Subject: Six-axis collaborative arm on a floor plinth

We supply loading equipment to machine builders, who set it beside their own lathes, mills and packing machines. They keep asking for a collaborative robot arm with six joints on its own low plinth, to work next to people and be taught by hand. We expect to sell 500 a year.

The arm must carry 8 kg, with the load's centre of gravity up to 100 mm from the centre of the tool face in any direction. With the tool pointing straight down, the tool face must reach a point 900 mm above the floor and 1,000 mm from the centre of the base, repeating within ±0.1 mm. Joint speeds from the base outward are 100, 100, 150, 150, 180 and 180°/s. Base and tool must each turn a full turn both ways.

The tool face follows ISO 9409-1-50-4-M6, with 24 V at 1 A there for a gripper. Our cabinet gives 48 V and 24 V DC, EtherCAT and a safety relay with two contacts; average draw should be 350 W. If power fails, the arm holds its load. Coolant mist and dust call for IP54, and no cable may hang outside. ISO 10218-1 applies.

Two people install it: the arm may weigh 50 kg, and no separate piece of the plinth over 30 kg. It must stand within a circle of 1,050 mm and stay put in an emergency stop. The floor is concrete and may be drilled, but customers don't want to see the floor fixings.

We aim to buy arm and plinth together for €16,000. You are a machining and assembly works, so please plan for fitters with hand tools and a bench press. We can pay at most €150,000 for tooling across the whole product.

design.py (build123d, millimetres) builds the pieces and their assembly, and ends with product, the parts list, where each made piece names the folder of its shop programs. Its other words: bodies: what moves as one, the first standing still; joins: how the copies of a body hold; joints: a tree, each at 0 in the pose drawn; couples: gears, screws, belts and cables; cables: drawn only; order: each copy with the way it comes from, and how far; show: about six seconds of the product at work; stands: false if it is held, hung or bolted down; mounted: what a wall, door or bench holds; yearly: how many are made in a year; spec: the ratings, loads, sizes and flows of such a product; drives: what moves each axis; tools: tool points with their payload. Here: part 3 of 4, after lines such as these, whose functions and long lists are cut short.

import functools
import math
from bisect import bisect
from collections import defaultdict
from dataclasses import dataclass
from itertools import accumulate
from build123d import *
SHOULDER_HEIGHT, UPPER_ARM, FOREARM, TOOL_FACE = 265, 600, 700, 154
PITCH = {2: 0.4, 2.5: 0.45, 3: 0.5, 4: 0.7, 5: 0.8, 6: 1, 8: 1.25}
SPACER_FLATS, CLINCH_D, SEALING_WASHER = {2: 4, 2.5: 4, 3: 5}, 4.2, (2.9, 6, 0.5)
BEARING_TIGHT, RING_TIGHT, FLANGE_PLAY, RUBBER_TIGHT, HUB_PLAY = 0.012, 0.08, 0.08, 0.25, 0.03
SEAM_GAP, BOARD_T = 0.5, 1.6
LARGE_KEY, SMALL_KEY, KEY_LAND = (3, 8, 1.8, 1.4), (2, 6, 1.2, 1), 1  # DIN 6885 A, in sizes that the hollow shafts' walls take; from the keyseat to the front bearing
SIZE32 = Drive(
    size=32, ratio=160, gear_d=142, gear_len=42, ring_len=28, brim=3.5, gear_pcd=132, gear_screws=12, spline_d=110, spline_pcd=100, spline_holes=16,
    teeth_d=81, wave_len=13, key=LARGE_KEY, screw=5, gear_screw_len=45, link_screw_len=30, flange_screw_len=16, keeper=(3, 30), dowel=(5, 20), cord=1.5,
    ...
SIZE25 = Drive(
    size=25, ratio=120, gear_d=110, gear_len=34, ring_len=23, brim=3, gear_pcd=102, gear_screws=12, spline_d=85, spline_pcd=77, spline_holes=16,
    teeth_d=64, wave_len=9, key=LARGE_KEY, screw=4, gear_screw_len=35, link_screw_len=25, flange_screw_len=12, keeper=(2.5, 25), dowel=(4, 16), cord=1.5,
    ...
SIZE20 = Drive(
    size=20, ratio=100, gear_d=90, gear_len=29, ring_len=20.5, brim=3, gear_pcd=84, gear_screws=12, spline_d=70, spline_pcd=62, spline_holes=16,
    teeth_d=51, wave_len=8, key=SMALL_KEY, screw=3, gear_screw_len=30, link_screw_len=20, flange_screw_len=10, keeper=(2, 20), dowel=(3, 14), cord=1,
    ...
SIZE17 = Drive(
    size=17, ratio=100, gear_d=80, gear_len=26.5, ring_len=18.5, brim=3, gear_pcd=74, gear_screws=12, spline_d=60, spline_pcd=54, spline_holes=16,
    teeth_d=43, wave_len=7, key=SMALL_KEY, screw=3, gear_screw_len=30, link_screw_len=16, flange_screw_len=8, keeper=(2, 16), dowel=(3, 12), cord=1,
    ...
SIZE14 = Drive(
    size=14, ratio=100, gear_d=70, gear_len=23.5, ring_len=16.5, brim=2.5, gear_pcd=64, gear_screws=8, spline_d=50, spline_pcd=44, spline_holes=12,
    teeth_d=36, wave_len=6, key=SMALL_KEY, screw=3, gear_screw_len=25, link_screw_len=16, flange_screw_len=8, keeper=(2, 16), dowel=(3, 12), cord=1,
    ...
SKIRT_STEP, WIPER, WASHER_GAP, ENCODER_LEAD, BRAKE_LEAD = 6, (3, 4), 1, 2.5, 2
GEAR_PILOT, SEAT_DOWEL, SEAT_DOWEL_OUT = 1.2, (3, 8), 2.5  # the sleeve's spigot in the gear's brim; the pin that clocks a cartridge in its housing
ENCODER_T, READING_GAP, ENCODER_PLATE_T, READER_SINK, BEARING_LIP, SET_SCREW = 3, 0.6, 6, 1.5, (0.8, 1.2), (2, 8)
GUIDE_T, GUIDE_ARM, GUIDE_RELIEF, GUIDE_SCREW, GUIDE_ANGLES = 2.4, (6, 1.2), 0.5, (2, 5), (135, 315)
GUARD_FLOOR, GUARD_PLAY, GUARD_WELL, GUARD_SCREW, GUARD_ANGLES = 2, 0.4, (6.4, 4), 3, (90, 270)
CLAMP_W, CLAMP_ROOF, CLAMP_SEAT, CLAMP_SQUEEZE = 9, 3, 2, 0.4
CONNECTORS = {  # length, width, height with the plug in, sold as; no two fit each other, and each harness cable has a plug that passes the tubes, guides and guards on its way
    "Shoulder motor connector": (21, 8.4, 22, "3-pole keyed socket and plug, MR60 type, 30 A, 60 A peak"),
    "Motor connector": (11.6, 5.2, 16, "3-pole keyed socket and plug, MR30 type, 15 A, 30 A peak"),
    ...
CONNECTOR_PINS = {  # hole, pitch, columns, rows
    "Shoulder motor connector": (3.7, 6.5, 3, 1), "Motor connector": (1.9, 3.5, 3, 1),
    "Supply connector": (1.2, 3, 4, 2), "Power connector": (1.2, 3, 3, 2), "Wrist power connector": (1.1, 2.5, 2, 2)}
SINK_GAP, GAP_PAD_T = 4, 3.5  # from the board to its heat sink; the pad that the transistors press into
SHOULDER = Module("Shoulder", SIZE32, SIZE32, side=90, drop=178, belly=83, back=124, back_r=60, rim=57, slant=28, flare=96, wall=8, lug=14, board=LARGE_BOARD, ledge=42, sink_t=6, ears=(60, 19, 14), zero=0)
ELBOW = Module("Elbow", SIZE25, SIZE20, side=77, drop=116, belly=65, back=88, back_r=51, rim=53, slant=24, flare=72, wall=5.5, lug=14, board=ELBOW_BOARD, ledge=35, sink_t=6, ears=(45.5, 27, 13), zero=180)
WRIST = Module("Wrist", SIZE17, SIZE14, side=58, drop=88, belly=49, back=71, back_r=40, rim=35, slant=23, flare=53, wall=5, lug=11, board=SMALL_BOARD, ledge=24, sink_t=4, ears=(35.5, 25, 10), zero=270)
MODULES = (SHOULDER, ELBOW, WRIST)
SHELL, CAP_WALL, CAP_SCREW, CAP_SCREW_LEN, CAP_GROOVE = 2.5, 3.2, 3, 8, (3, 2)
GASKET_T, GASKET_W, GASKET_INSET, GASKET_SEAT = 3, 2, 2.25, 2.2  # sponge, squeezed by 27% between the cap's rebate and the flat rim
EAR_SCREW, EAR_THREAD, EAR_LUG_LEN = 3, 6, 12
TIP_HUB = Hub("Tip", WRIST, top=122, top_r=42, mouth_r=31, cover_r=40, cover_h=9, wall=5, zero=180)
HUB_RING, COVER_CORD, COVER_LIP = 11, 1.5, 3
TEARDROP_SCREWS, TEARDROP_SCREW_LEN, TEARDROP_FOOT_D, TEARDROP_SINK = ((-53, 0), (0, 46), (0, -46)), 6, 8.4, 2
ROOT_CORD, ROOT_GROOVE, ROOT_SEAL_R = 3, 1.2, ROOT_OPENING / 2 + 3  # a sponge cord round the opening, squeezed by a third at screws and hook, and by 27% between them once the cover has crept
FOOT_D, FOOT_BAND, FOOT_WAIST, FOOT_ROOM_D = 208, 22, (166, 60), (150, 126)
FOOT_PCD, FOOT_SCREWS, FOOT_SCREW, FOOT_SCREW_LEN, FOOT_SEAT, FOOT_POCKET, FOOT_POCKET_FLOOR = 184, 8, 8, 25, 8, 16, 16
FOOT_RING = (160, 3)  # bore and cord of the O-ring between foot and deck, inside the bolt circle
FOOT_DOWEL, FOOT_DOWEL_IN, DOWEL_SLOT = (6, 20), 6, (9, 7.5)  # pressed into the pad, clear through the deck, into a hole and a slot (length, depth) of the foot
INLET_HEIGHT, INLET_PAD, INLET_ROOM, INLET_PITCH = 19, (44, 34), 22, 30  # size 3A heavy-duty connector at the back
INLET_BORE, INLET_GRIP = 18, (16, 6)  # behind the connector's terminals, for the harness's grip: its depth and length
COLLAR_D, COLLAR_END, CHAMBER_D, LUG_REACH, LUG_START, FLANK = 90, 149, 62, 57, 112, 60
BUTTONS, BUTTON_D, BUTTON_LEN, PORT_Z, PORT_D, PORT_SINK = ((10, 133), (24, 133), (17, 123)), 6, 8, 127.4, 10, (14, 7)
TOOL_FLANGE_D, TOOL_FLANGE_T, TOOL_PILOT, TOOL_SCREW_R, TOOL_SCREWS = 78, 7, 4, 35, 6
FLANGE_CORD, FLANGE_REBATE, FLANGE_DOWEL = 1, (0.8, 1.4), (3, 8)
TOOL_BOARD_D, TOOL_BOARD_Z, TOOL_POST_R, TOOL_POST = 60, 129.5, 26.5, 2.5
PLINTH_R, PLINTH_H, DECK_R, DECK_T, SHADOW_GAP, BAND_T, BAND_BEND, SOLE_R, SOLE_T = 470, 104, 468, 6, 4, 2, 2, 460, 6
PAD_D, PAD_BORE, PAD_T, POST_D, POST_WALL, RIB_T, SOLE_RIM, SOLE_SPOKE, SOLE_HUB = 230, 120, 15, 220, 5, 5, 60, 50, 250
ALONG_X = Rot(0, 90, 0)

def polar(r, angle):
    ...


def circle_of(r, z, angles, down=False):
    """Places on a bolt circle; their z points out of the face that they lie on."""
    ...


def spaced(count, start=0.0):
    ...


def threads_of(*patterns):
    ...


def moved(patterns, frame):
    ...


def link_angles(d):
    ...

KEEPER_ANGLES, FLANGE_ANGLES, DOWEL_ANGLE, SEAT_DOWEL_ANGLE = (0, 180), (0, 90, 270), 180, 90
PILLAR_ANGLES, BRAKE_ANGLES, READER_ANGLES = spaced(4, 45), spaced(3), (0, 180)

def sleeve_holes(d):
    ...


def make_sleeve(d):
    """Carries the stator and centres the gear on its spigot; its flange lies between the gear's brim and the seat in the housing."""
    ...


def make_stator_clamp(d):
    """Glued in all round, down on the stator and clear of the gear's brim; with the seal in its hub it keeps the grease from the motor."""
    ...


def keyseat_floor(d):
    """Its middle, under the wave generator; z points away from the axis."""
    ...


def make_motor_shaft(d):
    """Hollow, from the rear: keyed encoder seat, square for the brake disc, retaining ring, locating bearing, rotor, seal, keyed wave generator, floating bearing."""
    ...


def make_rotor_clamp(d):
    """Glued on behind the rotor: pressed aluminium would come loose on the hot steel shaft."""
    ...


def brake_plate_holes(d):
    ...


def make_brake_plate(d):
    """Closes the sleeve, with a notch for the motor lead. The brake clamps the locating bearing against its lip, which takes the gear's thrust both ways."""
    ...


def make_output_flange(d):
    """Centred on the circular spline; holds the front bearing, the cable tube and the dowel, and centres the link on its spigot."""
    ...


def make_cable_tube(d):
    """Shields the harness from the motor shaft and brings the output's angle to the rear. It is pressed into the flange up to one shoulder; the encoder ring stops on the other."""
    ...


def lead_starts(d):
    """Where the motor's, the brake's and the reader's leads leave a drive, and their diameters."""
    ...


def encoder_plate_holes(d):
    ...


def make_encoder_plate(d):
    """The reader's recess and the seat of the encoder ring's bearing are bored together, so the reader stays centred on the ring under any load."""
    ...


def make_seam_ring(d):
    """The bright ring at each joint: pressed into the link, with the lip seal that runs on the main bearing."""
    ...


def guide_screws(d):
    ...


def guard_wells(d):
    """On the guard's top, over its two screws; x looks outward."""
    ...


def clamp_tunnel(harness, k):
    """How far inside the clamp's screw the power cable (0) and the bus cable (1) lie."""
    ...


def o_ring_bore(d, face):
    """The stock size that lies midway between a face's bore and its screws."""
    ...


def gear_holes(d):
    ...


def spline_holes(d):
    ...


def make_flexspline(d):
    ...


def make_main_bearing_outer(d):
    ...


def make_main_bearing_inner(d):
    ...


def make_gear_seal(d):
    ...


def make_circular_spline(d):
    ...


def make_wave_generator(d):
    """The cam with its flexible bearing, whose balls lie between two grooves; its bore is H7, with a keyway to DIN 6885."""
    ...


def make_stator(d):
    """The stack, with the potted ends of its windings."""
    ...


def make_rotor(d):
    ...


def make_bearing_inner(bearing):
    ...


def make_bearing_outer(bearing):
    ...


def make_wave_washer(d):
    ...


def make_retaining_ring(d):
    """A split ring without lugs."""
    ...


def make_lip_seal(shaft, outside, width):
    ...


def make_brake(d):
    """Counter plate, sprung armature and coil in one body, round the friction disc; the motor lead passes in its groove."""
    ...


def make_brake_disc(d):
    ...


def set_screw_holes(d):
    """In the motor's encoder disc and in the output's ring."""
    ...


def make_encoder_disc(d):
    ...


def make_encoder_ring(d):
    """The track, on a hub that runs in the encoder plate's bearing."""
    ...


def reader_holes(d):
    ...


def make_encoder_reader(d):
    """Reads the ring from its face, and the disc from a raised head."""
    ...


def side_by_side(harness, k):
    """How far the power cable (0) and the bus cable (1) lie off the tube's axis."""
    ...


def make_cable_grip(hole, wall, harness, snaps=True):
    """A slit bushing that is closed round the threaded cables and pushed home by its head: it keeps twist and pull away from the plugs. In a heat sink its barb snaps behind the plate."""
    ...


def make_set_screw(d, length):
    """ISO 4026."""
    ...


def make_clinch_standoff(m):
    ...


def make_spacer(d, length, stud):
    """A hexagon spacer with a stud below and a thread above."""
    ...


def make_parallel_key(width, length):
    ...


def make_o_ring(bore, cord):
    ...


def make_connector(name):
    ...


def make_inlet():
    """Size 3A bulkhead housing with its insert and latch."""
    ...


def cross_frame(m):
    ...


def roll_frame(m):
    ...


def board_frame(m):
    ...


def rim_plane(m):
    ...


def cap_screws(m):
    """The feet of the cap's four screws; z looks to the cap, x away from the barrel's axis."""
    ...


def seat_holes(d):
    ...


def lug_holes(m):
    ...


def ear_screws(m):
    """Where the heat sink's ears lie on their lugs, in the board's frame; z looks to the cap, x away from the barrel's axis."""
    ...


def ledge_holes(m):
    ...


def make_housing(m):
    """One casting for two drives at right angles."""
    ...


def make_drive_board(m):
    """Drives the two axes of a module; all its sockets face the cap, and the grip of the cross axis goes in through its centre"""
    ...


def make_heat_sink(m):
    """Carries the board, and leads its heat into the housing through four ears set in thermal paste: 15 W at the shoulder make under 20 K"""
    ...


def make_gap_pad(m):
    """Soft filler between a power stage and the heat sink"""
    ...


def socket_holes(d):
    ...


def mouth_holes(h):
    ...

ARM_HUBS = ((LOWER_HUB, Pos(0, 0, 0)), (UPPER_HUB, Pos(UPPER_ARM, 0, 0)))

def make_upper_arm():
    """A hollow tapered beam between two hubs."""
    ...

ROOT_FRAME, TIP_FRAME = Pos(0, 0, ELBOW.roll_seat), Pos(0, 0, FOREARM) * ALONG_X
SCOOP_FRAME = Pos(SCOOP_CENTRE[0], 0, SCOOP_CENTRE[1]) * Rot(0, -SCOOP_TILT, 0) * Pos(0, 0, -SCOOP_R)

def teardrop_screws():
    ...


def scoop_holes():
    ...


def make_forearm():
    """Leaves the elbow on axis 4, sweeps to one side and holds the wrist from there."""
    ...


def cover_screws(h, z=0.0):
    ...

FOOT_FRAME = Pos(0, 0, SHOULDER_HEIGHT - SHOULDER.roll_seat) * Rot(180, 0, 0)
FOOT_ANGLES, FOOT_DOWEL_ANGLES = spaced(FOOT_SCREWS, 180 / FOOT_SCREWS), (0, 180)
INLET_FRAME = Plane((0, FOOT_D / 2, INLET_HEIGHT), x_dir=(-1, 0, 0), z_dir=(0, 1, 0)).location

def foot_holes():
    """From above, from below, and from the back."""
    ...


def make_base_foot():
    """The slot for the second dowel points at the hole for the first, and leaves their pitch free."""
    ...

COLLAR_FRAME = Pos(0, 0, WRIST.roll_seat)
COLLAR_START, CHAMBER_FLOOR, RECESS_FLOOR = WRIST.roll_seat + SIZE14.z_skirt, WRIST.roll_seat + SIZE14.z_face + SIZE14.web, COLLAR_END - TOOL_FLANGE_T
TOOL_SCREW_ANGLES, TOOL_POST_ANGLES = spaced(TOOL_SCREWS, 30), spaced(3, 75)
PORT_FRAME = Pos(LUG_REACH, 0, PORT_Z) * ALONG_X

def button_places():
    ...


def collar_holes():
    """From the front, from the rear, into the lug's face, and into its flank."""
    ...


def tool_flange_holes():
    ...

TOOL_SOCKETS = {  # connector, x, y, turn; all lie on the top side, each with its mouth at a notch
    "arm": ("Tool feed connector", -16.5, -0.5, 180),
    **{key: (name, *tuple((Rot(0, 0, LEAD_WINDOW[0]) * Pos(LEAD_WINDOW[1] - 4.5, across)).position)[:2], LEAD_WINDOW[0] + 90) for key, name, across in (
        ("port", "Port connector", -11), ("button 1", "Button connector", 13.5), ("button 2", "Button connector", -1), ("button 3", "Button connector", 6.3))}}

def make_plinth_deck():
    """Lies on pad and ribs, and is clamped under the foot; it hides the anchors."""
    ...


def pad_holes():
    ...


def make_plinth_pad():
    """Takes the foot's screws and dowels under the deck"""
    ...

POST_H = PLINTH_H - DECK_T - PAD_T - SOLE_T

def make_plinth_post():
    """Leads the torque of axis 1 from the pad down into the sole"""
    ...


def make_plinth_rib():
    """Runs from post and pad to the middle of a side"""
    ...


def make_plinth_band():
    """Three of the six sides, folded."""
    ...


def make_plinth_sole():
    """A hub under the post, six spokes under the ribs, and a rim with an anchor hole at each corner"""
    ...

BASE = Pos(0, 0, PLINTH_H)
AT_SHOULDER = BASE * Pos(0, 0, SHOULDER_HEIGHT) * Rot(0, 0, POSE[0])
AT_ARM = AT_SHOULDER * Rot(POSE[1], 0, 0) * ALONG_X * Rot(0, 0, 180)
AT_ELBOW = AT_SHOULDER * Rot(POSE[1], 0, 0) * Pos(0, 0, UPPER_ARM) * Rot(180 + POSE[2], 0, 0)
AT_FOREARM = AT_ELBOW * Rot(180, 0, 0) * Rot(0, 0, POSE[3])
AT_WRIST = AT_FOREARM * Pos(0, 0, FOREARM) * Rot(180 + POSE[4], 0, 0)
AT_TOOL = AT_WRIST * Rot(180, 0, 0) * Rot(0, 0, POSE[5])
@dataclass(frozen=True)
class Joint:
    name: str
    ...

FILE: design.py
JOINTS = (
    Joint("base", SIZE32, "shoulder", AT_SHOULDER * roll_frame(SHOULDER), "foot", BASE * FOOT_FRAME, True, -1, 100, (281, 484), (7, 4.5), (0, 46)),
    Joint("shoulder", SIZE32, "shoulder", AT_SHOULDER * cross_frame(SHOULDER), "upper arm", AT_ARM * Pos(0, 0, SHOULDER.cross_seat), False, 1, 100, (281, 484), (5.5, 4.5), (0, 44)),
    Joint("elbow", SIZE25, "elbow", AT_ELBOW * cross_frame(ELBOW), "upper arm", AT_ARM * Pos(UPPER_ARM, 0, ELBOW.cross_seat), True, 1, 150, (126, 217), (5.5, 4.5), (180, 37)),
    Joint("forearm roll", SIZE20, "elbow", AT_ELBOW * roll_frame(ELBOW), "forearm", AT_FOREARM * ROOT_FRAME, False, 1, 150, (47, 107), (4, 3), (0, 34)),
    Joint("wrist pitch", SIZE17, "wrist", AT_WRIST * cross_frame(WRIST), "forearm", AT_FOREARM * TIP_FRAME * Pos(0, 0, WRIST.cross_seat), True, 1, 180, (31, 70), (4, 3), (0, 27)),
    Joint("tool roll", SIZE14, "wrist", AT_WRIST * roll_frame(WRIST), "tool", AT_TOOL * COLLAR_FRAME, False, 1, 180, (14, 36), (2.4,), (180, 17)))
MODULE_AT = {SHOULDER: (AT_SHOULDER, JOINTS[1], JOINTS[0]), ELBOW: (AT_ELBOW, JOINTS[2], JOINTS[3]), WRIST: (AT_WRIST, JOINTS[4], JOINTS[5])}

places, bodies, pieces, joins, order, drives, couples, cables = defaultdict(list), defaultdict(list, foot=[]), {}, [], [], [], [], []
CAST, BAR, MOULDING, STEEL = "aluminium A356", "aluminium 6061-T6", "PC-ABS", "mild steel S235"  # the foundry delivers the castings in temper T6
SHEET, NYLON, WHITE, BLACK, BRIGHT = "aluminium 5052-H32", "PA12", "#f2f2f0 paint", "black plastic", "polished aluminium"
RUBBER = {"material": "rubber NBR", "finish": "black rubber"}


def put(name, entry, on, *where):
    """Enters copies of a piece on a body, and gives their names."""
    pieces[name], first = entry, len(places[name])
    places[name] += where
    copies = [f"{name}-{k + 1}" for k in range(first, len(places[name]))]
    bodies[on] += copies
    return copies


def made(name, material, finish, on, *where, holes=()):
    entry = {"folder": name.lower().replace(" ", "_"), "material": material, "finish": finish}
    return put(name, entry | ({"threads": threads_of(*holes)} if threads_of(*holes) else {}), on, *where)


def bought(name, sold_as, on, *where, **more):
    return put(name, {"bought": sold_as, **more}, on, *where)


def screws(d, length, on, frame, where):
    """Class 12.9, each with a nylon locking patch (liquid threadlocker would crack the covers)."""
    return bought(f"Screw M{d}x{length}", f"ISO4762 M{d}x{length}", on, *[frame * place for place in where])


def bright_screws(on, frame, where):
    return bought("Cover screw", f"ISO4762 M{CAP_SCREW}x{CAP_SCREW_LEN}", on, *[frame * place for place in where], finish="stainless steel")


def dowels(d, length, on, frame, where):
    return bought(f"Dowel {d}x{length}", f"ISO2338 {d}x{length}", on, *[frame * place for place in where])


def ball_bearing(bearing):
    """How a sealed (2RS) ball bearing is bought."""
    name, bore, outside, width = bearing
    return (f"BEARING {name}", {}) if name in ("6802", "6804", "6805") else (f"ball bearing {name}-2RS, {bore} x {outside} x {width}", {"material": "bearing steel", "finish": "steel"})


def cable_grip(name, hole, harness, on, place):
    return bought(name, f"slit strain-relief bushing for a {hole} hole, cable {' and '.join(map(str, harness))}", on, place, **RUBBER)


def spacers(name, d, length, stud, on, frame, where):
    threads = [{"male": True, "d": d, "pitch": PITCH[d], "from": (0, 0, 0), "to": (0, 0, -stud)}, {"male": False, "d": d, "pitch": PITCH[d], "from": (0, 0, length), "to": (0, 0, length - 7)}]
    return bought(name, f"hexagon spacer M{d} x {length}, male-female", on, *[frame * place for place in where], material="brass", finish="nickel", threads=threads)


def o_ring(name, bore, cord, on, place):
    return bought(name, f"ORING {bore:g}x{cord:g}", on, place, material="rubber NBR")


def join(how, first, *others):
    joins.extend([a, b, how] for a in first for copies in others for b in copies)


def way(frame, *direction):
    return tuple((frame * Pos(*direction)).position - frame.position)


def step(copies, frame, sense, travel):
    """The copies come in along the frame's z."""
    return {"put": copies, "from": way(frame, 0, 0, sense), "travel": travel}


def group(name, first, *steps):
    order.append({"group": name, "steps": [{"put": first}, *steps]})
    return [f"@{name}"]

def build_drive(j):
    """One cartridge, put together and tested on the bench; reader, ring, disc and brake come off again from the rear."""
    d, at, out, rotor_body = j.drive, j.fixed, j.out, f"{j.name} rotor"
    n, rear, front, width = d.size, Pos(0, 0, d.z_brake), Pos(0, 0, d.z_spline), d.bearing[3]
    gear, motor = f"strain wave reducer, hat type, size {n}, ratio {d.ratio}, with crossed roller bearing", f"frameless servo motor {d.motor_d} x {d.motor_len}, 48 V, {d.rating[0]} Nm"
    brake_unit = f"spring-applied brake {d.brake_d}, 48 V, {d.rating[1]} Nm"
    ball, thin = ball_bearing(d.bearing), ball_bearing(d.tube_bearing)  # the front bearing shuts the gear's grease off from the shaft's bore
    steel = lambda share: {"material": "steel", "finish": "steel", "grams": round(share * d.grams[0])}

    sleeve = made(f"Sleeve {n}", BAR, "aluminium", j.housing, at, holes=sleeve_holes(d))
    stator = bought(f"Stator {n}", motor, j.housing, at, material="electrical steel", finish="copper", grams=d.grams[1])
    clamp = made(f"Stator clamp {n}", BAR, "aluminium", j.housing, at)
    seal = bought(f"Shaft seal {n}", f"rotary lip seal {d.shaft_d + 5} x {d.seal[0]} x {d.seal[1]}", j.housing, at * Pos(0, 0, d.z_brim), **RUBBER)
    plate = made(f"Brake plate {n}", BAR, "aluminium", j.housing, at, holes=brake_plate_holes(d))
    pillars = spacers(f"Pillar {n}", *d.pillar[:2], d.stud, j.housing, at, circle_of(d.pillar[2], d.z_brake, PILLAR_ANGLES, True))
    shaft = made(f"Motor shaft {n}", "alloy steel 42CrMo4", "steel", rotor_body, at)
    rotor = bought(f"Rotor {n}", motor, rotor_body, at, material="steel", finish="blackened steel", grams=d.grams[2])
    rotor_clamp = made(f"Rotor clamp {n}", BAR, "aluminium", rotor_body, at)
    key = bought("Parallel key {}x{}".format(*d.key), "parallel key DIN 6885 A {0} x {0} x {1}".format(*d.key), rotor_body, at * keyseat_floor(d), material="steel C45", finish="steel")
    inner = bought(f"Bearing inner {n}", ball[0], rotor_body, at * rear, at * front, **ball[1])
    outer = bought(f"Bearing outer {n}", ball[0], j.housing, at * rear, **ball[1]) + bought(f"Bearing outer {n}", ball[0], j.link, at * front, **ball[1])
    retainer = bought(f"Retaining ring {n}", f"split retaining ring without lugs, for a {d.shaft_d} shaft", rotor_body, at, material="spring steel", finish="blackened steel", flexible=True)
    washer = bought(f"Wave washer {n}", f"bearing preload wave washer {d.bearing[2]}", j.link, out * Pos(0, 0, d.z_spline + width), material="spring steel", finish="blackened steel", flexible=True)

    flexspline = bought(f"Flexspline {n}", gear, j.housing, at, **steel(0.11))
    wave = bought(f"Wave generator {n}", gear, rotor_body, at, **steel(0.08))
    spline = bought(f"Circular spline {n}", gear, j.link, out, threads=threads_of(*spline_holes(d)), **steel(0.13))
    unit = (flexspline + bought(f"Main bearing outer {n}", gear, j.housing, at, **steel(0.43)) + bought(f"Gear seal {n}", gear, j.housing, at, **RUBBER)
            + bought(f"Main bearing inner {n}", gear, j.link, out, **steel(0.24)) + spline + wave)
    brim_ring = o_ring(f"Brim O-ring {n}", o_ring_bore(d, "brim"), d.cord, j.housing, at * Pos(0, 0, d.z_brim + 0.4 * d.cord))
    spline_ring = o_ring(f"Spline O-ring {n}", o_ring_bore(d, "spline"), d.cord, j.link, out * Pos(0, 0, d.z_spline - 0.4 * d.cord))
    keepers = screws(*d.keeper, j.housing, at, circle_of(d.gear_pcd / 2, d.z_ring - d.keeper_sink, KEEPER_ANGLES))

    flange = made(f"Output flange {n}", "steel C45", "blackened steel", j.link, out)
    tube = made(f"Cable tube {n}", "stainless steel 304", "stainless steel", j.link, out)
    dowel = dowels(*d.dowel, j.link, out, circle_of(d.spline_pcd / 2, d.z_spline - d.dowel_in, [DOWEL_ANGLE]))
    flange_screws = screws(d.screw, d.flange_screw_len, j.link, out, circle_of(d.spline_pcd / 2, d.z_face - d.screw - 0.2, FLANGE_ANGLES))

    brake = bought(f"Brake {n}", brake_unit, j.housing, at, material="steel", finish="blackened steel", grams=round(0.93 * d.grams[3]))
    brake += bought(f"Brake disc {n}", brake_unit, rotor_body, at, material="steel", finish="brown plastic", grams=round(0.07 * d.grams[3]))
    brake_screws = screws(*d.brake_screw, j.housing, at, circle_of(d.brake_d / 2 - 4, d.z_brake - d.brake_len + d.brake_sink, BRAKE_ANGLES, True))
    disc = bought(f"Encoder disc {n}", f"magnetic encoder disc {d.disc_d}, 17 bit absolute, keyed steel hub", rotor_body, at, material="steel", finish="dark grey plastic", threads=threads_of(set_screw_holes(d)[0]))
    ring = bought(f"Encoder ring {n}", f"magnetic encoder ring, bore {d.tube[2]}, 20 bit absolute, keyed hub", j.link, out, material="steel", finish="blackened steel", threads=threads_of(set_screw_holes(d)[1]))
    disc_screw, ring_screw = (bought("Set screw", "ISO4026 M{}x{}".format(*SET_SCREW), on, frame * Pos((bore - HUB_PLAY) / 2 + SET_SCREW[1], 0, z + ENCODER_T / 2) * ALONG_X)  # with a locking patch
                              for on, frame, bore, z in ((rotor_body, at, d.disc_bore, d.z_shaft_end), (j.link, out, d.tube[2], d.z_track)))
    reader = bought(f"Encoder reader {n}", f"dual hollow-shaft encoder reader {d.reader_d}, 5 V, with non-volatile turn counter", j.housing, at,
                    material="FR4", finish="green plastic", threads=threads_of(*reader_holes(d)))
    holder = made(f"Encoder plate {n}", SHEET, "aluminium", j.housing, at, holes=encoder_plate_holes(d))
    thin_inner, thin_outer = (bought(f"Tube bearing {side} {n}", thin[0], on, at * Pos(0, 0, d.z_rear + BEARING_LIP[0]), **thin[1]) for side, on in (("inner", j.link), ("outer", j.housing)))
    reader_screws = screws(2, 8, j.housing, at, circle_of(d.reader_d / 2 - 2.5, d.z_rear, READER_ANGLES, True))
    holder_screws = screws(d.pillar[0], 10, j.housing, at, circle_of(d.pillar[2], d.z_rear, PILLAR_ANGLES, True))
    behind = at * Pos(0, 0, d.z_rear) * Rot(180, 0, 0)
    guide = made(f"Tube guide {d.tube[0]}", NYLON, BLACK, j.housing, behind)

    join("glue", sleeve, stator, clamp)
    join("glue", shaft, rotor, rotor_clamp)
    join("press", shaft, wave, inner)
    join("snap", shaft, retainer)
    join("press", clamp, seal)
    join("press", plate, outer[:1])
    join("press", flange, dowel, tube)
    join("press", holder, thin_outer)
    join("press", ring, thin_inner)

    long = d.z_nose - d.z_rear + 10
    from_front, from_rear = (lambda copies: step(copies, at, 1, long)), (lambda copies: step(copies, at, -1, long))
    rotor_group = group(f"{j.name} rotor set", shaft, from_rear(rotor), from_rear(rotor_clamp))
    plate_group = group(f"{j.name} brake plate", plate, from_rear(outer[:1] + inner[:1]))
    clamp_group = group(f"{j.name} stator clamp", clamp, from_front(seal))
    gear_group = group(f"{j.name} gear", unit, from_rear(brim_ring), from_front(spline_ring))
    # The dowel is pressed through the bare flange, down to the floor of a pocket in the anvil
    output_group = group(f"{j.name} output", flange, from_front(dowel), from_rear(tube), from_rear(washer))
    disc_group = group(f"{j.name} disc", disc, step(disc_screw, at * ALONG_X, 1, 15))
    ring_group = group(f"{j.name} ring", ring, step(ring_screw, out * ALONG_X, 1, 15))
    reader_group = group(f"{j.name} reader", holder, from_front(thin_outer + thin_inner), from_front(reader), from_rear(reader_screws),
                         from_rear(guide), from_rear(screws(*GUIDE_SCREW, j.housing, behind, guide_screws(d))))
    drives.append({"joint": j.name, "by": stator + rotor, "rated": j.torque[0], "peak": j.torque[1], "speed": j.speed, "brake": True})
    couples.append({"follows": rotor_body, "drive": j.name, "ratio": (d.ratio + 1) * j.sense * (-1 if j.carried else 1), "between": wave + (flexspline if j.carried else spline), "unit": True})
    return group(f"{j.name} drive", sleeve, from_front(stator), from_rear(plate_group), from_rear(pillars), from_front(rotor_group), from_rear(retainer), from_front(clamp_group),
                 step(key, at * ALONG_X, 1, 15), from_front(gear_group), from_front(keepers), from_rear(brake), from_rear(brake_screws), from_rear(disc_group), from_front(outer[1:] + inner[1:]), from_front(output_group),
                 from_front(flange_screws), from_rear(ring_group), from_rear(reader_group), from_rear(holder_screws))


def fit_connector(name, board, on, place):
    copy = bought(name, CONNECTORS[name][3], on, place, material="PA6", finish="yellow plastic" if "otor" in name else BLACK if name in CONNECTOR_PINS else "ivory plastic")
    join("solder", board, copy)
    return copy


def grip_frames(m):
    """Of the two grips in a heat sink, in the board's frame: z looks to the cap, and the power cable lies on its plug's side."""
    side = {key: math.copysign(90, x) for key, _, x, *_ in m.board.sockets}
    return {role: Pos(*centre, m.z_ledge - m.sink_t) * Rot(0, 0, side[f"{role} power"]) * Rot(180, 0, 0) for role, centre in (("cross", (0, 0)), ("roll", m.board.grip))}


def build_heat_sink(m):
    at, cross, roll = MODULE_AT[m]
    on, deck = cross.housing, at * board_frame(m)
    sink = made(f"{m.name} heat sink", SHEET, "aluminium", on, deck)
    standoffs = bought(f"{m.name} standoff", f"STANDOFF M{m.board.post[0]}x{m.sink_t + SINK_GAP}", on, *[deck * place for place in circle_of(m.board.post[1], m.z_ledge, PILLAR_ANGLES, True)])
    pads = bought(f"{m.name} gap pad", "self-adhesive thermal gap pad {} x {} x {}, 3 W/mK".format(*m.board.bridge[1:], GAP_PAD_T), on,
                  *[deck * Pos(side * m.board.bridge[0], 0, BOARD_T + SINK_GAP) for side in (-1, 1)], material="silicone", finish="blue rubber")
    join("press", sink, standoffs)
    join("glue", sink, pads)
    return group(f"{on} heat sink", sink, step(standoffs, deck, 1, 20), step(pads, deck, -1, 20))


def fit_grip(m, role):
    """From the open cap's side, once the harness is threaded; board and heat sink stay on."""
    k = ("cross", "roll").index(role)
    j, place = MODULE_AT[m][1 + k], MODULE_AT[m][0] * board_frame(m) * grip_frames(m)[role]
    grip = cable_grip(f"{j.name.capitalize()} cable grip", m.board.grip_holes[k], j.harness, j.housing, place)
    join("snap", [f"{m.name} heat sink-1"], grip)
    return step(grip, place, 1, 90)


def build_module(m):
    """A housing with its two drives, and their board on its heat sink."""
    at, cross, roll = MODULE_AT[m]
    on, deck = cross.housing, at * board_frame(m)
    holes = [*moved(seat_holes(m.cross), cross_frame(m)), *moved(seat_holes(m.roll), roll_frame(m)), *lug_holes(m), *ledge_holes(m)]
    housing, steps = made(f"{m.name} housing", CAST, WHITE, on, at, holes=holes), []
    for j in (roll, cross):
        d = j.drive
        dowel = dowels(*SEAT_DOWEL, on, j.fixed, circle_of(d.gear_pcd / 2, SEAT_DOWEL_OUT - SEAT_DOWEL[1], [SEAT_DOWEL_ANGLE]))
        join("press", housing, dowel)
        steps += [step(dowel, j.fixed, 1, 40), step(build_drive(j), j.fixed, 1, d.mouth - d.z_rear + 80), step(screws(d.screw, d.gear_screw_len, on, j.fixed, gear_holes(d)[0].places), j.fixed, 1, 80)]
    sink_screws = screws(EAR_SCREW, m.sink_t + EAR_THREAD, on, deck, [place * Pos(0, 0, m.sink_t) for place in ear_screws(m)])
    board = made(m.board.name, "FR4", "green", on, deck)
    sockets = [copy for _, name, x, y, turn, _ in m.board.sockets for copy in fit_connector(name, board, on, deck * Pos(x, y, 0) * Rot(0, 0, turn) * Rot(180, 0, 0))]
    board_screws = screws(m.board.post[0], 6, on, deck, circle_of(m.board.post[1], 0, PILLAR_ANGLES, True))
    board_group = group(f"{on} board", board, step(sockets, deck, -1, 30))
    return group(f"{on} module", housing, *steps, *[step(copies, deck, -1, 90) for copies in (build_heat_sink(m), sink_screws, board_group, board_screws)])


def fit_ring(j, link):
    """The seam ring and its lip seal go into the link."""
    d = j.drive
    ring = made(f"Seam ring {d.size}", BAR, BRIGHT, j.link, j.out)
    seal = bought(f"Joint seal {d.size}", f"thin rotary lip seal {d.gear_d} x {d.gear_d + 2 * WIPER[0]} x {WIPER[1]}", j.link, j.out * Pos(0, 0, d.mouth + SEAM_GAP + WIPER[1]) * Rot(180, 0, 0), **RUBBER)
    join("press", ring, link, seal)
    return [step(ring, j.out, -1, 30), step(seal, j.out, -1, 30)]


def link_screws(j):
    d = j.drive
    return step(screws(d.screw, d.link_screw_len, j.link, j.out, circle_of(d.spline_pcd / 2, d.z_seat, link_angles(d))), j.out, 1, 130)


def fit_guard(j, clamp=None):
    """The guard goes over the link's screws. The harness is threaded through it, laid in its loop at mid-travel, and clamped under one of the guard's two screws."""
    d, wells = j.drive, guard_wells(j.drive)
    steps = [made(f"Harness guard {d.size}", NYLON, BLACK, j.link, j.out)]
    end = wells.pop(GUARD_ANGLES.index(270 - j.loop[0])) if clamp else None
    steps.append(screws(GUARD_SCREW, d.guard[1], j.link, j.out, [well * Pos(0, 0, -GUARD_WELL[1]) for well in wells]))
    if clamp:
        steps += [made(clamp, NYLON, BLACK, j.link, j.out * end), screws(GUARD_SCREW, 16 if d.web > 8 else 12, j.link, j.out, [end * Pos(0, 0, CLAMP_SEAT)])]
    return [step(copies, j.out, 1, 130) for copies in steps]


def close_module(m):
    """The screws lie inside the gasket, so each carries a captive sealing washer."""
    at, on = MODULE_AT[m][0], MODULE_AT[m][1].housing
    rim, deck = at * rim_plane(m).location, at * board_frame(m)
    cap = made(f"{m.name} cap", MOULDING, BLACK, on, at)
    gasket = made(f"{m.name} gasket", "foam", "black rubber", on, rim * Pos(0, 0, GASKET_SEAT - GASKET_T))
    join("glue", cap, gasket)
    steps = [step(group(f"{on} cap with gasket", cap, step(gasket, rim, -1, 30)), deck, -1, 130)]
    for place in cap_screws(m):
        screw = bright_screws(on, at, [place * Pos(0, 0, SHELL + SEALING_WASHER[2])])
        washer = bought("Sealing washer", "self-retaining nylon sealing washer M3", on, at * place * Pos(0, 0, SHELL), material="PA6", finish=BLACK)
        steps.append(step(group(f"{screw[0]} with washer", screw, step(washer, deck, 1, 12)), deck, -1, 130))
    return steps


def cover_ring_bore(h):
    return 2 * h.mouth_r - 1


def close_hub(h, on, frame):
    at = frame * Pos(0, 0, h.top)
    ring = o_ring(f"{h.name} cover O-ring", cover_ring_bore(h), COVER_CORD, on, at * Pos(0, 0, -1))
    cover = made(f"{h.name} cover", MOULDING, BLACK, on, at)
    return [step(ring, at, 1, 20), step(cover, at, 1, 30), step(bright_screws(on, at, cover_screws(h, SHELL)), at, 1, 30)]


def build_plinth():
    """The frame; the deck goes on once the anchors are set."""
    sole = made("Plinth sole", STEEL, WHITE, "foot", Pos())
    post = made("Plinth post", STEEL, WHITE, "foot", Pos(0, 0, SOLE_T))
    pad = made("Plinth pad", STEEL, WHITE, "foot", Pos(0, 0, SOLE_T + POST_H), holes=pad_holes())
    ribs = made("Plinth rib", STEEL, WHITE, "foot", *[Rot(0, 0, a) * Pos(0, RIB_T / 2, SOLE_T) * Rot(90, 0, 0) for a in spaced(6, 30)])
    bands = made("Plinth band", STEEL, WHITE, "foot", *[Pos(0, 0, SOLE_T) * Rot(0, 0, a) for a in (0, 180)])
    pins = dowels(*FOOT_DOWEL, "foot", BASE, circle_of(FOOT_PCD / 2, FOOT_DOWEL_IN - FOOT_DOWEL[1], FOOT_DOWEL_ANGLES))
    join("press", pad, pins)
    join("weld", post, sole, pad, ribs)  # MAG fillet welds
    join("weld", ribs, sole, pad)
    join("weld", bands[:1], ribs[:3], bands[1:])
    join("weld", bands[1:], ribs[3:])
    return group("plinth", sole, step(post, BASE, 1, 30), step(pad, BASE, 1, 30), *[{"put": [rib], "from": (*polar(1, a), 0), "travel": 30} for rib, a in zip(ribs, spaced(6, 30))],
                 {"put": bands[:1], "from": (0, 1, 0), "travel": 420}, {"put": bands[1:], "from": (0, -1, 0), "travel": 420}, step(pins, BASE, 1, 20))


def build_pedestal():
    """Shoulder and foot. The base harness is threaded from outside, through the inlet's bore and the open foot."""
    j, at, shoulder = JOINTS[0], BASE * INLET_FRAME, build_module(SHOULDER)
    foot = made("Base foot", CAST, WHITE, "foot", BASE, holes=[*foot_holes()[2], *moved(socket_holes(SIZE32), FOOT_FRAME)])
    inlet = bought("Base connector", "heavy-duty bulkhead connector, size 3A, hybrid insert: 2 poles 48 V 40 A, 3 poles 10 A, earth and Ethernet", "foot", at, material="zinc", finish="grey paint", grams=70)
    grip = cable_grip("Inlet cable grip", INLET_BORE, j.harness, "foot", at * Pos(0, 0, -INLET_GRIP[0]) * Rot(0, 0, 180))
    join("press", foot, grip)
    ring = o_ring("Foot O-ring", *FOOT_RING, "foot", BASE * Pos(0, 0, 0.4 * FOOT_RING[1]))
    return group("pedestal", shoulder, step(group("base foot", foot, *fit_ring(j, foot)), j.out, 1, 60), link_screws(j), *fit_guard(j),
                 fit_grip(SHOULDER, "roll"), step(grip, at, 1, 30), step(inlet, at, 1, 30), step(screws(3, 10, "foot", at, circle_of(INLET_PITCH / 2, 3, (0, 180))), at, 1, 40),
                 step(ring, BASE, -1, 30))


def tool_socket(key):
    _, x, y, turn = TOOL_SOCKETS[key]
    return AT_TOOL * Pos(x, y, TOOL_BOARD_Z + BOARD_T) * Rot(0, 0, turn)


def build_collar():
    collar = made("Tool collar", BAR, "aluminium", "tool", AT_TOOL, holes=[h for side in collar_holes() for h in side])
    buttons = bought("Tool button", "sealed miniature push button 6 mm, 24 V", "tool", *[AT_TOOL * place for place in button_places()], material="stainless steel", finish="stainless steel")
    port = bought("Tool port", "M8 socket, 8-pole, 24 V 1.5 A", "tool", AT_TOOL * PORT_FRAME * Pos(0, 0, -PORT_SINK[1]), material="brass", finish="blackened steel")
    dowel = dowels(*FLANGE_DOWEL, "tool", AT_TOOL, [Pos(TOOL_SCREW_R, 0, RECESS_FLOOR + 3 - FLANGE_DOWEL[1])])
    join("press", collar, buttons, port, dowel)
    return group("collar", collar, *fit_ring(JOINTS[5], collar), step(dowel, AT_TOOL, 1, 20), step(buttons, AT_TOOL * button_places()[0], 1, 20), step(port, AT_TOOL * PORT_FRAME, 1, 25))


def close_collar():
    posts = spacers("Tool standoff", TOOL_POST, TOOL_BOARD_Z - CHAMBER_FLOOR, 4, "tool", AT_TOOL, circle_of(TOOL_POST_R, CHAMBER_FLOOR, TOOL_POST_ANGLES))
    board = made("Tool board", "FR4", "green", "tool", AT_TOOL * Pos(0, 0, TOOL_BOARD_Z))
    sockets = [copy for key, (name, *_) in TOOL_SOCKETS.items() for copy in fit_connector(name, board, "tool", tool_socket(key))]
    board_group = group("tool board", board, step(sockets, AT_TOOL, 1, 10))
    ring = o_ring("Flange O-ring", CHAMBER_D, FLANGE_CORD, "tool", AT_TOOL * Pos(0, 0, RECESS_FLOOR - FLANGE_REBATE[1] / 2))
    flange = made("Tool flange", BAR, "grey anodised aluminium", "tool", AT_TOOL, holes=tool_flange_holes())
    return [step(copies, AT_TOOL, 1, 50) for copies in (posts, board_group, screws(TOOL_POST, 6, "tool", AT_TOOL, circle_of(TOOL_POST_R, TOOL_BOARD_Z + BOARD_T, TOOL_POST_ANGLES)),
                                                         ring, flange, screws(3, 10, "tool", AT_TOOL, circle_of(TOOL_SCREW_R, COLLAR_END - 3.2, TOOL_SCREW_ANGLES)))]


def build_arm():
    """From the base out. Each module is finished on the bench with a draw cord in its roll tube; a harness is threaded, clamped and gripped once the modules at both its ends are on."""
    _, j2, j3, j4, j5, j6 = JOINTS
    plinth, pedestal = build_plinth(), build_pedestal()
    hub_holes = lambda h, frame: [*moved(mouth_holes(h), frame), *moved(socket_holes(h.drive), frame * Pos(0, 0, h.seat))]
    arm = made("Upper arm", CAST, WHITE, "upper arm", AT_ARM, holes=[hole for h, frame in ARM_HUBS for hole in hub_holes(h, frame)])
    forearm = made("Forearm", CAST, WHITE, "forearm", AT_FOREARM, holes=[*scoop_holes(), *moved(socket_holes(ELBOW.roll), ROOT_FRAME), *hub_holes(TIP_HUB, TIP_FRAME)])
    bolts = screws(FOOT_SCREW, FOOT_SCREW_LEN, "foot", BASE, circle_of(FOOT_PCD / 2, FOOT_SEAT, FOOT_ANGLES))
    steps = [{"put": plinth}, step(made("Plinth deck", STEEL, WHITE, "foot", BASE * Pos(0, 0, -DECK_T)), BASE, 1, 30), step(pedestal, BASE, 1, 30),
             *[{"put": [bolt], "path": [(0, 0, 50), (*polar(150, a), 0)]} for bolt, a in zip(bolts, FOOT_ANGLES)],
             step(group("upper arm with rings", arm, *fit_ring(j2, arm), *fit_ring(j3, arm)), j2.out, 1, 60), link_screws(j2),
             step(build_module(ELBOW), j3.out, -1, 60), link_screws(j3),
             *fit_guard(j2, "Arm harness clamp"), *fit_guard(j3, "Arm harness clamp"), fit_grip(SHOULDER, "cross"), fit_grip(ELBOW, "cross"),
             step(group("forearm with rings", forearm, *fit_ring(j4, forearm), *fit_ring(j5, forearm)), j4.out, 1, 60), link_screws(j4),
             step(build_module(WRIST), j5.out, -1, 50), link_screws(j5),
             *fit_guard(j4, "Forearm harness clamp"), *fit_guard(j5, "Forearm harness clamp"), fit_grip(ELBOW, "roll"), fit_grip(WRIST, "cross"),
             step(build_collar(), j6.out, 1, 50), link_screws(j6), *fit_guard(j6, "Tool harness clamp"), fit_grip(WRIST, "roll"), *close_collar()]
    steps += [s for m in MODULES for s in close_module(m)]
    steps += [s for h, frame in ARM_HUBS for s in close_hub(h, "upper arm", AT_ARM * frame)] + close_hub(TIP_HUB, "forearm", AT_FOREARM * TIP_FRAME)
    at = AT_FOREARM * SCOOP_FRAME
    cord = bought("Root seal", f"EPDM sponge cord {ROOT_CORD}, closed pores, soft grade 2A2", "forearm", AT_FOREARM, material="foam", finish="black rubber")
    join("glue", forearm, cord)
    hooked = {"put": made("Root cover", MOULDING, BLACK, "forearm", at), "path": [way(at, -3, 0, 0.2), way(at, 0, 0, 40)],  # its toe is slid under the ledge, then its heel swung down
              "turn": {"at": tuple((at * Pos(40, 0, 22)).position), "axis": way(at, 0, 1, 0), "angle": 3.2}}
    steps += [step(cord, at, 1, 40), hooked,
              step(screws(CAP_SCREW, TEARDROP_SCREW_LEN, "forearm", at, [place * Pos(0, 0, 2) for place in teardrop_screws()]), at, 1, 40)]
    order.extend(steps)


# ================================================================ Cables
# Every joint has a length of its own, from the grip in the heat sink through the tube to the clamp in the link (on axis 1, the inlet's grip). It ends in a slack loop on the guard,
# so that the joint's turn spreads over 0.54 m of wire on axis 1, down to 0.23 m of four thin ones on axis 6; between two clamps, and from a grip or clamp to its plug, the harness lies still
BEND = 3.1  # radius of a corner, in diameters
ARCHES = {  # how high over its board each cable crosses, if higher than its plug asks
    SHOULDER: {"cross brake": 19, "cross encoder": 23, "roll motor": 47, "roll brake": 26, "roll bus": 36},
    ELBOW: {"cross motor": 34, "cross brake": 19, "cross encoder": 22, "roll motor": 31, "roll brake": 14, "roll bus": 18},
    WRIST: {"cross brake": 16, "cross bus": 18, "roll power": 16}}


def route(body_name, frame, *points):
    return [(body_name, (frame * Pos(*point)).position) for point in points]


def lay(d, finish, path):
    """A cable along straight runs, each corner rounded to a little over three diameters."""
    heading = lambda a, b: (b[1] - a[1]).normalized()
    through = [(*path[0], heading(*path[:2]))]
    for a, b, c in zip(path, path[1:], path[2:]):
        u, v = heading(a, b), heading(b, c)
        leg = BEND * d * math.tan(math.radians(u.get_angle(v)) / 2)
        through += [(b[0], b[1] - u * leg, u), (b[0], b[1] + v * leg, v)] if leg > 0.6 else [(*b, (u + v).normalized())]
    through.append((*path[-1], heading(*path[-2:])))
    cables.append({"d": d, "finish": finish, "through": [[name, tuple(point), tuple(direction)] for name, point, direction in through]})


def over_board(m, key, start, d):
    """From where a cable comes up past or through the board, in an arch, down into its plug."""
    at, cross, _ = MODULE_AT[m]
    name, x, y = next(socket[1:4] for socket in m.board.sockets if socket[0] == key)
    high = CONNECTORS[name][2]
    top = max(high + BEND * d + 0.5, ARCHES[m].get(key, 0))
    return route(cross.housing, at * board_frame(m), (*start, -top), (x, y, -top), (x, y, -high))


def lead(m, j, key, start, d):
    """From a drive, past the edge of heat sink and board, to its plug."""
    deck, gate = MODULE_AT[m][0] * board_frame(m), next(socket[5] for socket in m.board.sockets if socket[0] == key)
    x, y, _ = (deck.inverse() * j.fixed * Pos(*start)).position
    if key.startswith("cross"):
        out = route(j.housing, j.fixed, (*start[:2], j.drive.z_rear - 1.5 * d))
    else:
        out = route(j.housing, deck, (x, gate[1], -m.board_x))
    return route(j.housing, j.fixed, start) + out + route(j.housing, deck, (*gate, m.z_ledge + d)) + over_board(m, key, gate, d)


def through_drive(m, role, k):
    """A harness cable from its plug, through the grip in the heat sink, into the cable tube."""
    at, cross, roll = MODULE_AT[m]
    j, deck = cross if role == "cross" else roll, at * board_frame(m)
    side = side_by_side(j.harness, k)
    x, y, _ = (grip_frames(m)[role] * Pos(0, side, 0)).position
    turn = route(j.housing, deck, (x, y, m.z_ledge + j.harness[0] + 1), (x - m.board.grip[0], y, -m.board_x)) if j is roll else []
    rear = route(j.housing, deck, (x - m.board.grip[0], -m.roll_seat - m.roll.z_track, -m.board_x) if j is roll else (x, y, m.cross_seat + m.cross.z_track - m.board_x))
    return over_board(m, f"{role} {('power', 'bus')[k]}", (x, y), j.harness[k])[::-1] + turn + rear


def into_loop(m, role, k, lift):
    """On through the cable tube, out over the guard, and counter-clockwise round two corners of a square."""
    j, path = MODULE_AT[m][1 if role == "cross" else 2], through_drive(m, role, k)
    frame, half, z = j.out * Rot(0, 0, j.loop[0]), j.loop[1], j.drive.z_nose + BEND * j.harness[k] + lift
    x, y, _ = (frame.inverse() * Pos(path[-1][1])).position
    return path + route(j.link, frame, (x, y, j.drive.z_nose - 4), (x, y, z), (half, y, z), (half, half, z), (6 * k - half, half, z))


def through_clamp(j, k, beyond):
    """Down onto the guard at the loop's third corner, the bus cable inside the power cable, and straight through the clamp."""
    y, z = clamp_tunnel(j.harness, k) - j.drive.guard_r, j.drive.z_guard + (j.harness[k] - CLAMP_SQUEEZE / 2) / 2
    return route(j.link, j.out * Rot(0, 0, j.loop[0]), (6 * k - j.loop[1], y, z), (beyond, y, z))


def socket_mouth(key, d):
    """Where a cable enters its plug on the tool board; y looks into the socket."""
    return tool_socket(key) * Pos(0, -CONNECTORS[TOOL_SOCKETS[key][0]][1] / 2, d / 2 + 0.4)


def collar_lead(key, d, finish, rear, wall):
    """From the rear of the port or a button, straight through the collar's wall, then up through the board's notch into its plug."""
    rear, mouth = AT_TOOL * rear, socket_mouth(key, d)
    ends = ((rear, way(rear, 0, 0, -1)), (rear * Pos(0, 0, -wall), way(rear, 0, 0, -1)), (mouth, way(mouth, 0, 1, 0)))
    cables.append({"d": d, "finish": finish, "through": [["tool", tuple(end.position), heading] for end, heading in ends]})


def wire_arm():
    for m, (_, cross, roll) in MODULE_AT.items():
        for role, j in (("cross", cross), ("roll", roll)):
            for (key, (start, size)), finish in zip(lead_starts(j.drive).items(), ("orange rubber", "blue rubber", "grey rubber")):
                lay(size, finish, lead(m, j, f"{role} {key}", start, size))
    j1, j2, j3, j4, j5, j6 = JOINTS
    for k, finish in enumerate(("black rubber", "green rubber")):
        inlet, half, lift = INLET_HEIGHT - side_by_side(j1.harness, k), j1.loop[1], 3 - 2.5 * k
        lay(j1.harness[k], finish, into_loop(SHOULDER, "roll", k, 1) + route("foot", BASE, (6 * k - half, half, inlet), (0, half, inlet), (0, FOOT_D / 2, inlet)))
        lay(j2.harness[k], finish, into_loop(SHOULDER, "cross", k, lift) + through_clamp(j2, k, 25)
            + route("upper arm", AT_ARM, (130, 6 * k - 14, 152 - 7 * k), (UPPER_ARM - 110, 12 - 6 * k, 132 - 7 * k)) + (into_loop(ELBOW, "cross", k, lift) + through_clamp(j3, k, 25))[::-1])
        beam = 105 - 5 * k
        lay(j4.harness[k], finish, into_loop(ELBOW, "roll", k, lift) + through_clamp(j4, k, 20)
            + route("forearm", AT_FOREARM, (56, 6 * k - 20, 220), (87, 6 * k - 6, 310), (beam, 6 * k - 6, 450), (beam, 6 * k - 12, FOREARM - 90))
            + (into_loop(WRIST, "cross", k, lift) + through_clamp(j5, k, 20))[::-1])
    loop = into_loop(WRIST, "roll", 0, 1) + through_clamp(j6, 0, 8)
    _, y, z = (AT_TOOL.inverse() * Pos(loop[-1][1])).position
    lay(j6.harness[0], "black rubber", loop + route("tool", AT_TOOL, (TOOL_SOCKETS["arm"][1], y, z + 4.5)) + route("tool", socket_mouth("arm", j6.harness[0]), (0, -3, 0), (0, 0, 0)))
    collar_lead("port", 3, "grey rubber", PORT_FRAME * Pos(0, 0, -PORT_SINK[1] - 12), 5)
    for k, (place, (along, _)) in enumerate(zip(button_places(), BUTTONS)):
        collar_lead(f"button {k + 1}", 1.2, "red rubber", place * Pos(0, 0, -BUTTON_LEN), COLLAR_D / 2 - BUTTON_LEN - math.sqrt((CHAMBER_D / 2) ** 2 - along ** 2))


build_arm()
wire_arm()


def placed(name, piece):
    return [place * piece for place in places[name]]


if __name__ == "__main__":
    assembly = Compound(children=[
        *placed("Plinth sole", make_plinth_sole()),  # Plinth sole
        *placed("Plinth post", make_plinth_post()),  # Plinth post
        *placed("Plinth pad", make_plinth_pad()),  # Plinth pad
        *placed("Plinth rib", make_plinth_rib()),  # Plinth rib
        *placed("Plinth band", make_plinth_band()),  # Plinth band
        *placed("Shoulder housing", make_housing(SHOULDER)),  # Shoulder housing
        *placed("Sleeve 32", make_sleeve(SIZE32)),  # Sleeve 32
        *placed("Stator 32", make_stator(SIZE32)),  # Stator 32

        *placed("Stator clamp 32", make_stator_clamp(SIZE32)),  # Stator clamp 32
        *placed("Shaft seal 32", make_lip_seal(SIZE32.shaft_d + 5, *SIZE32.seal)),  # Shaft seal 32
        *placed("Brake plate 32", make_brake_plate(SIZE32)),  # Brake plate 32
        *placed("Pillar 32", make_spacer(*SIZE32.pillar[:2], SIZE32.stud)),  # Pillar 32
        *placed("Motor shaft 32", make_motor_shaft(SIZE32)),  # Motor shaft 32
        *placed("Rotor 32", make_rotor(SIZE32)),  # Rotor 32
        *placed("Rotor clamp 32", make_rotor_clamp(SIZE32)),  # Rotor clamp 32
        *placed("Bearing inner 32", make_bearing_inner(SIZE32.bearing)),  # Bearing inner 32
        *placed("Bearing outer 32", make_bearing_outer(SIZE32.bearing)),  # Bearing outer 32
        *placed("Retaining ring 32", make_retaining_ring(SIZE32)),  # Retaining ring 32
        *placed("Wave washer 32", make_wave_washer(SIZE32)),  # Wave washer 32
        *placed("Parallel key 3x8", make_parallel_key(*LARGE_KEY[:2])),  # Parallel key 3x8
        *placed("Flexspline 32", make_flexspline(SIZE32)),  # Flexspline 32
        *placed("Wave generator 32", make_wave_generator(SIZE32)),  # Wave generator 32
        *placed("Circular spline 32", make_circular_spline(SIZE32)),  # Circular spline 32
        *placed("Main bearing outer 32", make_main_bearing_outer(SIZE32)),  # Main bearing outer 32
        *placed("Gear seal 32", make_gear_seal(SIZE32)),  # Gear seal 32
        *placed("Main bearing inner 32", make_main_bearing_inner(SIZE32)),  # Main bearing inner 32
        *placed("Brim O-ring 32", make_o_ring(o_ring_bore(SIZE32, "brim"), SIZE32.cord)),  # Brim O-ring 32
        *placed("Spline O-ring 32", make_o_ring(o_ring_bore(SIZE32, "spline"), SIZE32.cord)),  # Spline O-ring 32
        *placed("Output flange 32", make_output_flange(SIZE32)),  # Output flange 32
        *placed("Cable tube 32", make_cable_tube(SIZE32)),  # Cable tube 32
        *placed("Brake 32", make_brake(SIZE32)),  # Brake 32
        *placed("Brake disc 32", make_brake_disc(SIZE32)),  # Brake disc 32
        *placed("Encoder disc 32", make_encoder_disc(SIZE32)),  # Encoder disc 32
        *placed("Encoder ring 32", make_encoder_ring(SIZE32)),  # Encoder ring 32
        *placed("Set screw", make_set_screw(*SET_SCREW)),  # Set screw
        *placed("Encoder reader 32", make_encoder_reader(SIZE32)),  # Encoder reader 32
        *placed("Encoder plate 32", make_encoder_plate(SIZE32)),  # Encoder plate 32
        *placed("Tube bearing inner 32", make_bearing_inner(SIZE32.tube_bearing)),  # Tube bearing inner 32
        *placed("Tube bearing outer 32", make_bearing_outer(SIZE32.tube_bearing)),  # Tube bearing outer 32
        *placed("Drive board", make_drive_board(SHOULDER)),  # Drive board
        *placed("Shoulder motor connector", make_connector("Shoulder motor connector")),  # Shoulder motor connector
        *placed("Brake connector", make_connector("Brake connector")),  # Brake connector
        *placed("Encoder connector", make_connector("Encoder connector")),  # Encoder connector
        *placed("Power connector", make_connector("Power connector")),  # Power connector
        *placed("Bus connector", make_connector("Bus connector")),  # Bus connector
        *placed("Supply connector", make_connector("Supply connector")),  # Supply connector
        *placed("Shoulder heat sink", make_heat_sink(SHOULDER)),  # Shoulder heat sink
        *placed("Shoulder standoff", make_clinch_standoff(SHOULDER)),  # Shoulder standoff
        *placed("Shoulder gap pad", make_gap_pad(SHOULDER)),  # Shoulder gap pad
        *placed("Shoulder cable grip", make_cable_grip(SHOULDER.board.grip_holes[0], SHOULDER.sink_t, JOINTS[1].harness)),  # Shoulder cable grip
        *placed("Base cable grip", make_cable_grip(SHOULDER.board.grip_holes[1], SHOULDER.sink_t, JOINTS[0].harness)),  # Base cable grip
        *placed("Base foot", make_base_foot()),  # Base foot
        *placed("Base connector", make_inlet()),  # Base connector
        *placed("Foot O-ring", make_o_ring(*FOOT_RING)),  # Foot O-ring
        *placed("Inlet cable grip", make_cable_grip(INLET_BORE, INLET_GRIP[1], JOINTS[0].harness, snaps=False)),  # Inlet cable grip
        *placed("Seam ring 32", make_seam_ring(SIZE32)),  # Seam ring 32
        *placed("Joint seal 32", make_lip_seal(SIZE32.gear_d, SIZE32.gear_d + 2 * WIPER[0], WIPER[1])),  # Joint seal 32
        *placed("Upper arm", make_upper_arm()),  # Upper arm
        *placed("Forearm", make_forearm()),  # Forearm
        *placed("Plinth deck", make_plinth_deck()),  # Plinth deck
        *placed("Seam ring 25", make_seam_ring(SIZE25)),  # Seam ring 25
        *placed("Joint seal 25", make_lip_seal(SIZE25.gear_d, SIZE25.gear_d + 2 * WIPER[0], WIPER[1])),  # Joint seal 25
        *placed("Elbow housing", make_housing(ELBOW)),  # Elbow housing
        *placed("Sleeve 20", make_sleeve(SIZE20)),  # Sleeve 20
        *placed("Stator 20", make_stator(SIZE20)),  # Stator 20
        *placed("Stator clamp 20", make_stator_clamp(SIZE20)),  # Stator clamp 20
        *placed("Shaft seal 20", make_lip_seal(SIZE20.shaft_d + 5, *SIZE20.seal)),  # Shaft seal 20
        *placed("Brake plate 20", make_brake_plate(SIZE20)),  # Brake plate 20
        *placed("Pillar 20", make_spacer(*SIZE20.pillar[:2], SIZE20.stud)),  # Pillar 20
        *placed("Motor shaft 20", make_motor_shaft(SIZE20)),  # Motor shaft 20
        *placed("Rotor 20", make_rotor(SIZE20)),  # Rotor 20
        *placed("Rotor clamp 20", make_rotor_clamp(SIZE20)),  # Rotor clamp 20
        *placed("Bearing inner 20", make_bearing_inner(SIZE20.bearing)),  # Bearing inner 20
        *placed("Bearing outer 20", make_bearing_outer(SIZE20.bearing)),  # Bearing outer 20
        *placed("Retaining ring 20", make_retaining_ring(SIZE20)),  # Retaining ring 20
        *placed("Wave washer 20", make_wave_washer(SIZE20)),  # Wave washer 20
        *placed("Parallel key 2x6", make_parallel_key(*SMALL_KEY[:2])),  # Parallel key 2x6
        *placed("Flexspline 20", make_flexspline(SIZE20)),  # Flexspline 20
        *placed("Wave generator 20", make_wave_generator(SIZE20)),  # Wave generator 20
        *placed("Circular spline 20", make_circular_spline(SIZE20)),  # Circular spline 20
        *placed("Main bearing outer 20", make_main_bearing_outer(SIZE20)),  # Main bearing outer 20
        *placed("Gear seal 20", make_gear_seal(SIZE20)),  # Gear seal 20
        *placed("Main bearing inner 20", make_main_bearing_inner(SIZE20)),  # Main bearing inner 20
        *placed("Brim O-ring 20", make_o_ring(o_ring_bore(SIZE20, "brim"), SIZE20.cord)),  # Brim O-ring 20
        *placed("Spline O-ring 20", make_o_ring(o_ring_bore(SIZE20, "spline"), SIZE20.cord)),  # Spline O-ring 20
        *placed("Output flange 20", make_output_flange(SIZE20)),  # Output flange 20
        *placed("Cable tube 20", make_cable_tube(SIZE20)),  # Cable tube 20
        *placed("Brake 20", make_brake(SIZE20)),  # Brake 20
        *placed("Brake disc 20", make_brake_disc(SIZE20)),  # Brake disc 20
        *placed("Encoder disc 20", make_encoder_disc(SIZE20)),  # Encoder disc 20
        *placed("Encoder ring 20", make_encoder_ring(SIZE20)),  # Encoder ring 20
        *placed("Encoder reader 20", make_encoder_reader(SIZE20)),  # Encoder reader 20
        *placed("Encoder plate 20", make_encoder_plate(SIZE20)),  # Encoder plate 20
        *placed("Tube bearing inner 20", make_bearing_inner(SIZE20.tube_bearing)),  # Tube bearing inner 20
        *placed("Tube bearing outer 20", make_bearing_outer(SIZE20.tube_bearing)),  # Tube bearing outer 20
        *placed("Sleeve 25", make_sleeve(SIZE25)),  # Sleeve 25
        *placed("Stator 25", make_stator(SIZE25)),  # Stator 25
        *placed("Stator clamp 25", make_stator_clamp(SIZE25)),  # Stator clamp 25
        *placed("Shaft seal 25", make_lip_seal(SIZE25.shaft_d + 5, *SIZE25.seal)),  # Shaft seal 25
        *placed("Brake plate 25", make_brake_plate(SIZE25)),  # Brake plate 25
        *placed("Pillar 25", make_spacer(*SIZE25.pillar[:2], SIZE25.stud)),  # Pillar 25
        *placed("Motor shaft 25", make_motor_shaft(SIZE25)),  # Motor shaft 25
        *placed("Rotor 25", make_rotor(SIZE25)),  # Rotor 25
        *placed("Rotor clamp 25", make_rotor_clamp(SIZE25)),  # Rotor clamp 25
        *placed("Bearing inner 25", make_bearing_inner(SIZE25.bearing)),  # Bearing inner 25
        *placed("Bearing outer 25", make_bearing_outer(SIZE25.bearing)),  # Bearing outer 25
        *placed("Retaining ring 25", make_retaining_ring(SIZE25)),  # Retaining ring 25
        *placed("Wave washer 25", make_wave_washer(SIZE25)),  # Wave washer 25
        *placed("Flexspline 25", make_flexspline(SIZE25)),  # Flexspline 25
        *placed("Wave generator 25", make_wave_generator(SIZE25)),  # Wave generator 25
        *placed("Circular spline 25", make_circular_spline(SIZE25)),  # Circular spline 25
        *placed("Main bearing outer 25", make_main_bearing_outer(SIZE25)),  # Main bearing outer 25
        *placed("Gear seal 25", make_gear_seal(SIZE25)),  # Gear seal 25
        *placed("Main bearing inner 25", make_main_bearing_inner(SIZE25)),  # Main bearing inner 25
        *placed("Brim O-ring 25", make_o_ring(o_ring_bore(SIZE25, "brim"), SIZE25.cord)),  # Brim O-ring 25
        *placed("Spline O-ring 25", make_o_ring(o_ring_bore(SIZE25, "spline"), SIZE25.cord)),  # Spline O-ring 25
        *placed("Output flange 25", make_output_flange(SIZE25)),  # Output flange 25
        *placed("Cable tube 25", make_cable_tube(SIZE25)),  # Cable tube 25
        *placed("Brake 25", make_brake(SIZE25)),  # Brake 25
        *placed("Brake disc 25", make_brake_disc(SIZE25)),  # Brake disc 25
        *placed("Encoder disc 25", make_encoder_disc(SIZE25)),  # Encoder disc 25
        *placed("Encoder ring 25", make_encoder_ring(SIZE25)),  # Encoder ring 25
        *placed("Encoder reader 25", make_encoder_reader(SIZE25)),  # Encoder reader 25
        *placed("Encoder plate 25", make_encoder_plate(SIZE25)),  # Encoder plate 25
        *placed("Tube bearing inner 25", make_bearing_inner(SIZE25.tube_bearing)),  # Tube bearing inner 25
        *placed("Tube bearing outer 25", make_bearing_outer(SIZE25.tube_bearing)),  # Tube bearing outer 25
        *placed("Elbow drive board", make_drive_board(ELBOW)),  # Elbow drive board
        *placed("Motor connector", make_connector("Motor connector")),  # Motor connector
        *placed("Wrist power connector", make_connector("Wrist power connector")),  # Wrist power connector
        *placed("Elbow heat sink", make_heat_sink(ELBOW)),  # Elbow heat sink
        *placed("Elbow standoff", make_clinch_standoff(ELBOW)),  # Elbow standoff
        *placed("Elbow gap pad", make_gap_pad(ELBOW)),  # Elbow gap pad
        *placed("Elbow cable grip", make_cable_grip(ELBOW.board.grip_holes[0], ELBOW.sink_t, JOINTS[2].harness)),  # Elbow cable grip
        *placed("Forearm roll cable grip", make_cable_grip(ELBOW.board.grip_holes[1], ELBOW.sink_t, JOINTS[3].harness)),  # Forearm roll cable grip
        *placed("Seam ring 20", make_seam_ring(SIZE20)),  # Seam ring 20
        *placed("Joint seal 20", make_lip_seal(SIZE20.gear_d, SIZE20.gear_d + 2 * WIPER[0], WIPER[1])),  # Joint seal 20
        *placed("Seam ring 17", make_seam_ring(SIZE17)),  # Seam ring 17
        *placed("Joint seal 17", make_lip_seal(SIZE17.gear_d, SIZE17.gear_d + 2 * WIPER[0], WIPER[1])),  # Joint seal 17
        *placed("Wrist housing", make_housing(WRIST)),  # Wrist housing
        *placed("Sleeve 14", make_sleeve(SIZE14)),  # Sleeve 14
        *placed("Stator 14", make_stator(SIZE14)),  # Stator 14
        *placed("Stator clamp 14", make_stator_clamp(SIZE14)),  # Stator clamp 14
        *placed("Shaft seal 14", make_lip_seal(SIZE14.shaft_d + 5, *SIZE14.seal)),  # Shaft seal 14
        *placed("Brake plate 14", make_brake_plate(SIZE14)),  # Brake plate 14
        *placed("Pillar 14", make_spacer(*SIZE14.pillar[:2], SIZE14.stud)),  # Pillar 14
        *placed("Motor shaft 14", make_motor_shaft(SIZE14)),  # Motor shaft 14
        *placed("Rotor 14", make_rotor(SIZE14)),  # Rotor 14
        *placed("Rotor clamp 14", make_rotor_clamp(SIZE14)),  # Rotor clamp 14
        *placed("Bearing inner 14", make_bearing_inner(SIZE14.bearing)),  # Bearing inner 14
        *placed("Bearing outer 14", make_bearing_outer(SIZE14.bearing)),  # Bearing outer 14
        *placed("Retaining ring 14", make_retaining_ring(SIZE14)),  # Retaining ring 14
        *placed("Wave washer 14", make_wave_washer(SIZE14)),  # Wave washer 14
        *placed("Flexspline 14", make_flexspline(SIZE14)),  # Flexspline 14
        *placed("Wave generator 14", make_wave_generator(SIZE14)),  # Wave generator 14
        *placed("Circular spline 14", make_circular_spline(SIZE14)),  # Circular spline 14
        *placed("Main bearing outer 14", make_main_bearing_outer(SIZE14)),  # Main bearing outer 14
        *placed("Gear seal 14", make_gear_seal(SIZE14)),  # Gear seal 14
        *placed("Main bearing inner 14", make_main_bearing_inner(SIZE14)),  # Main bearing inner 14
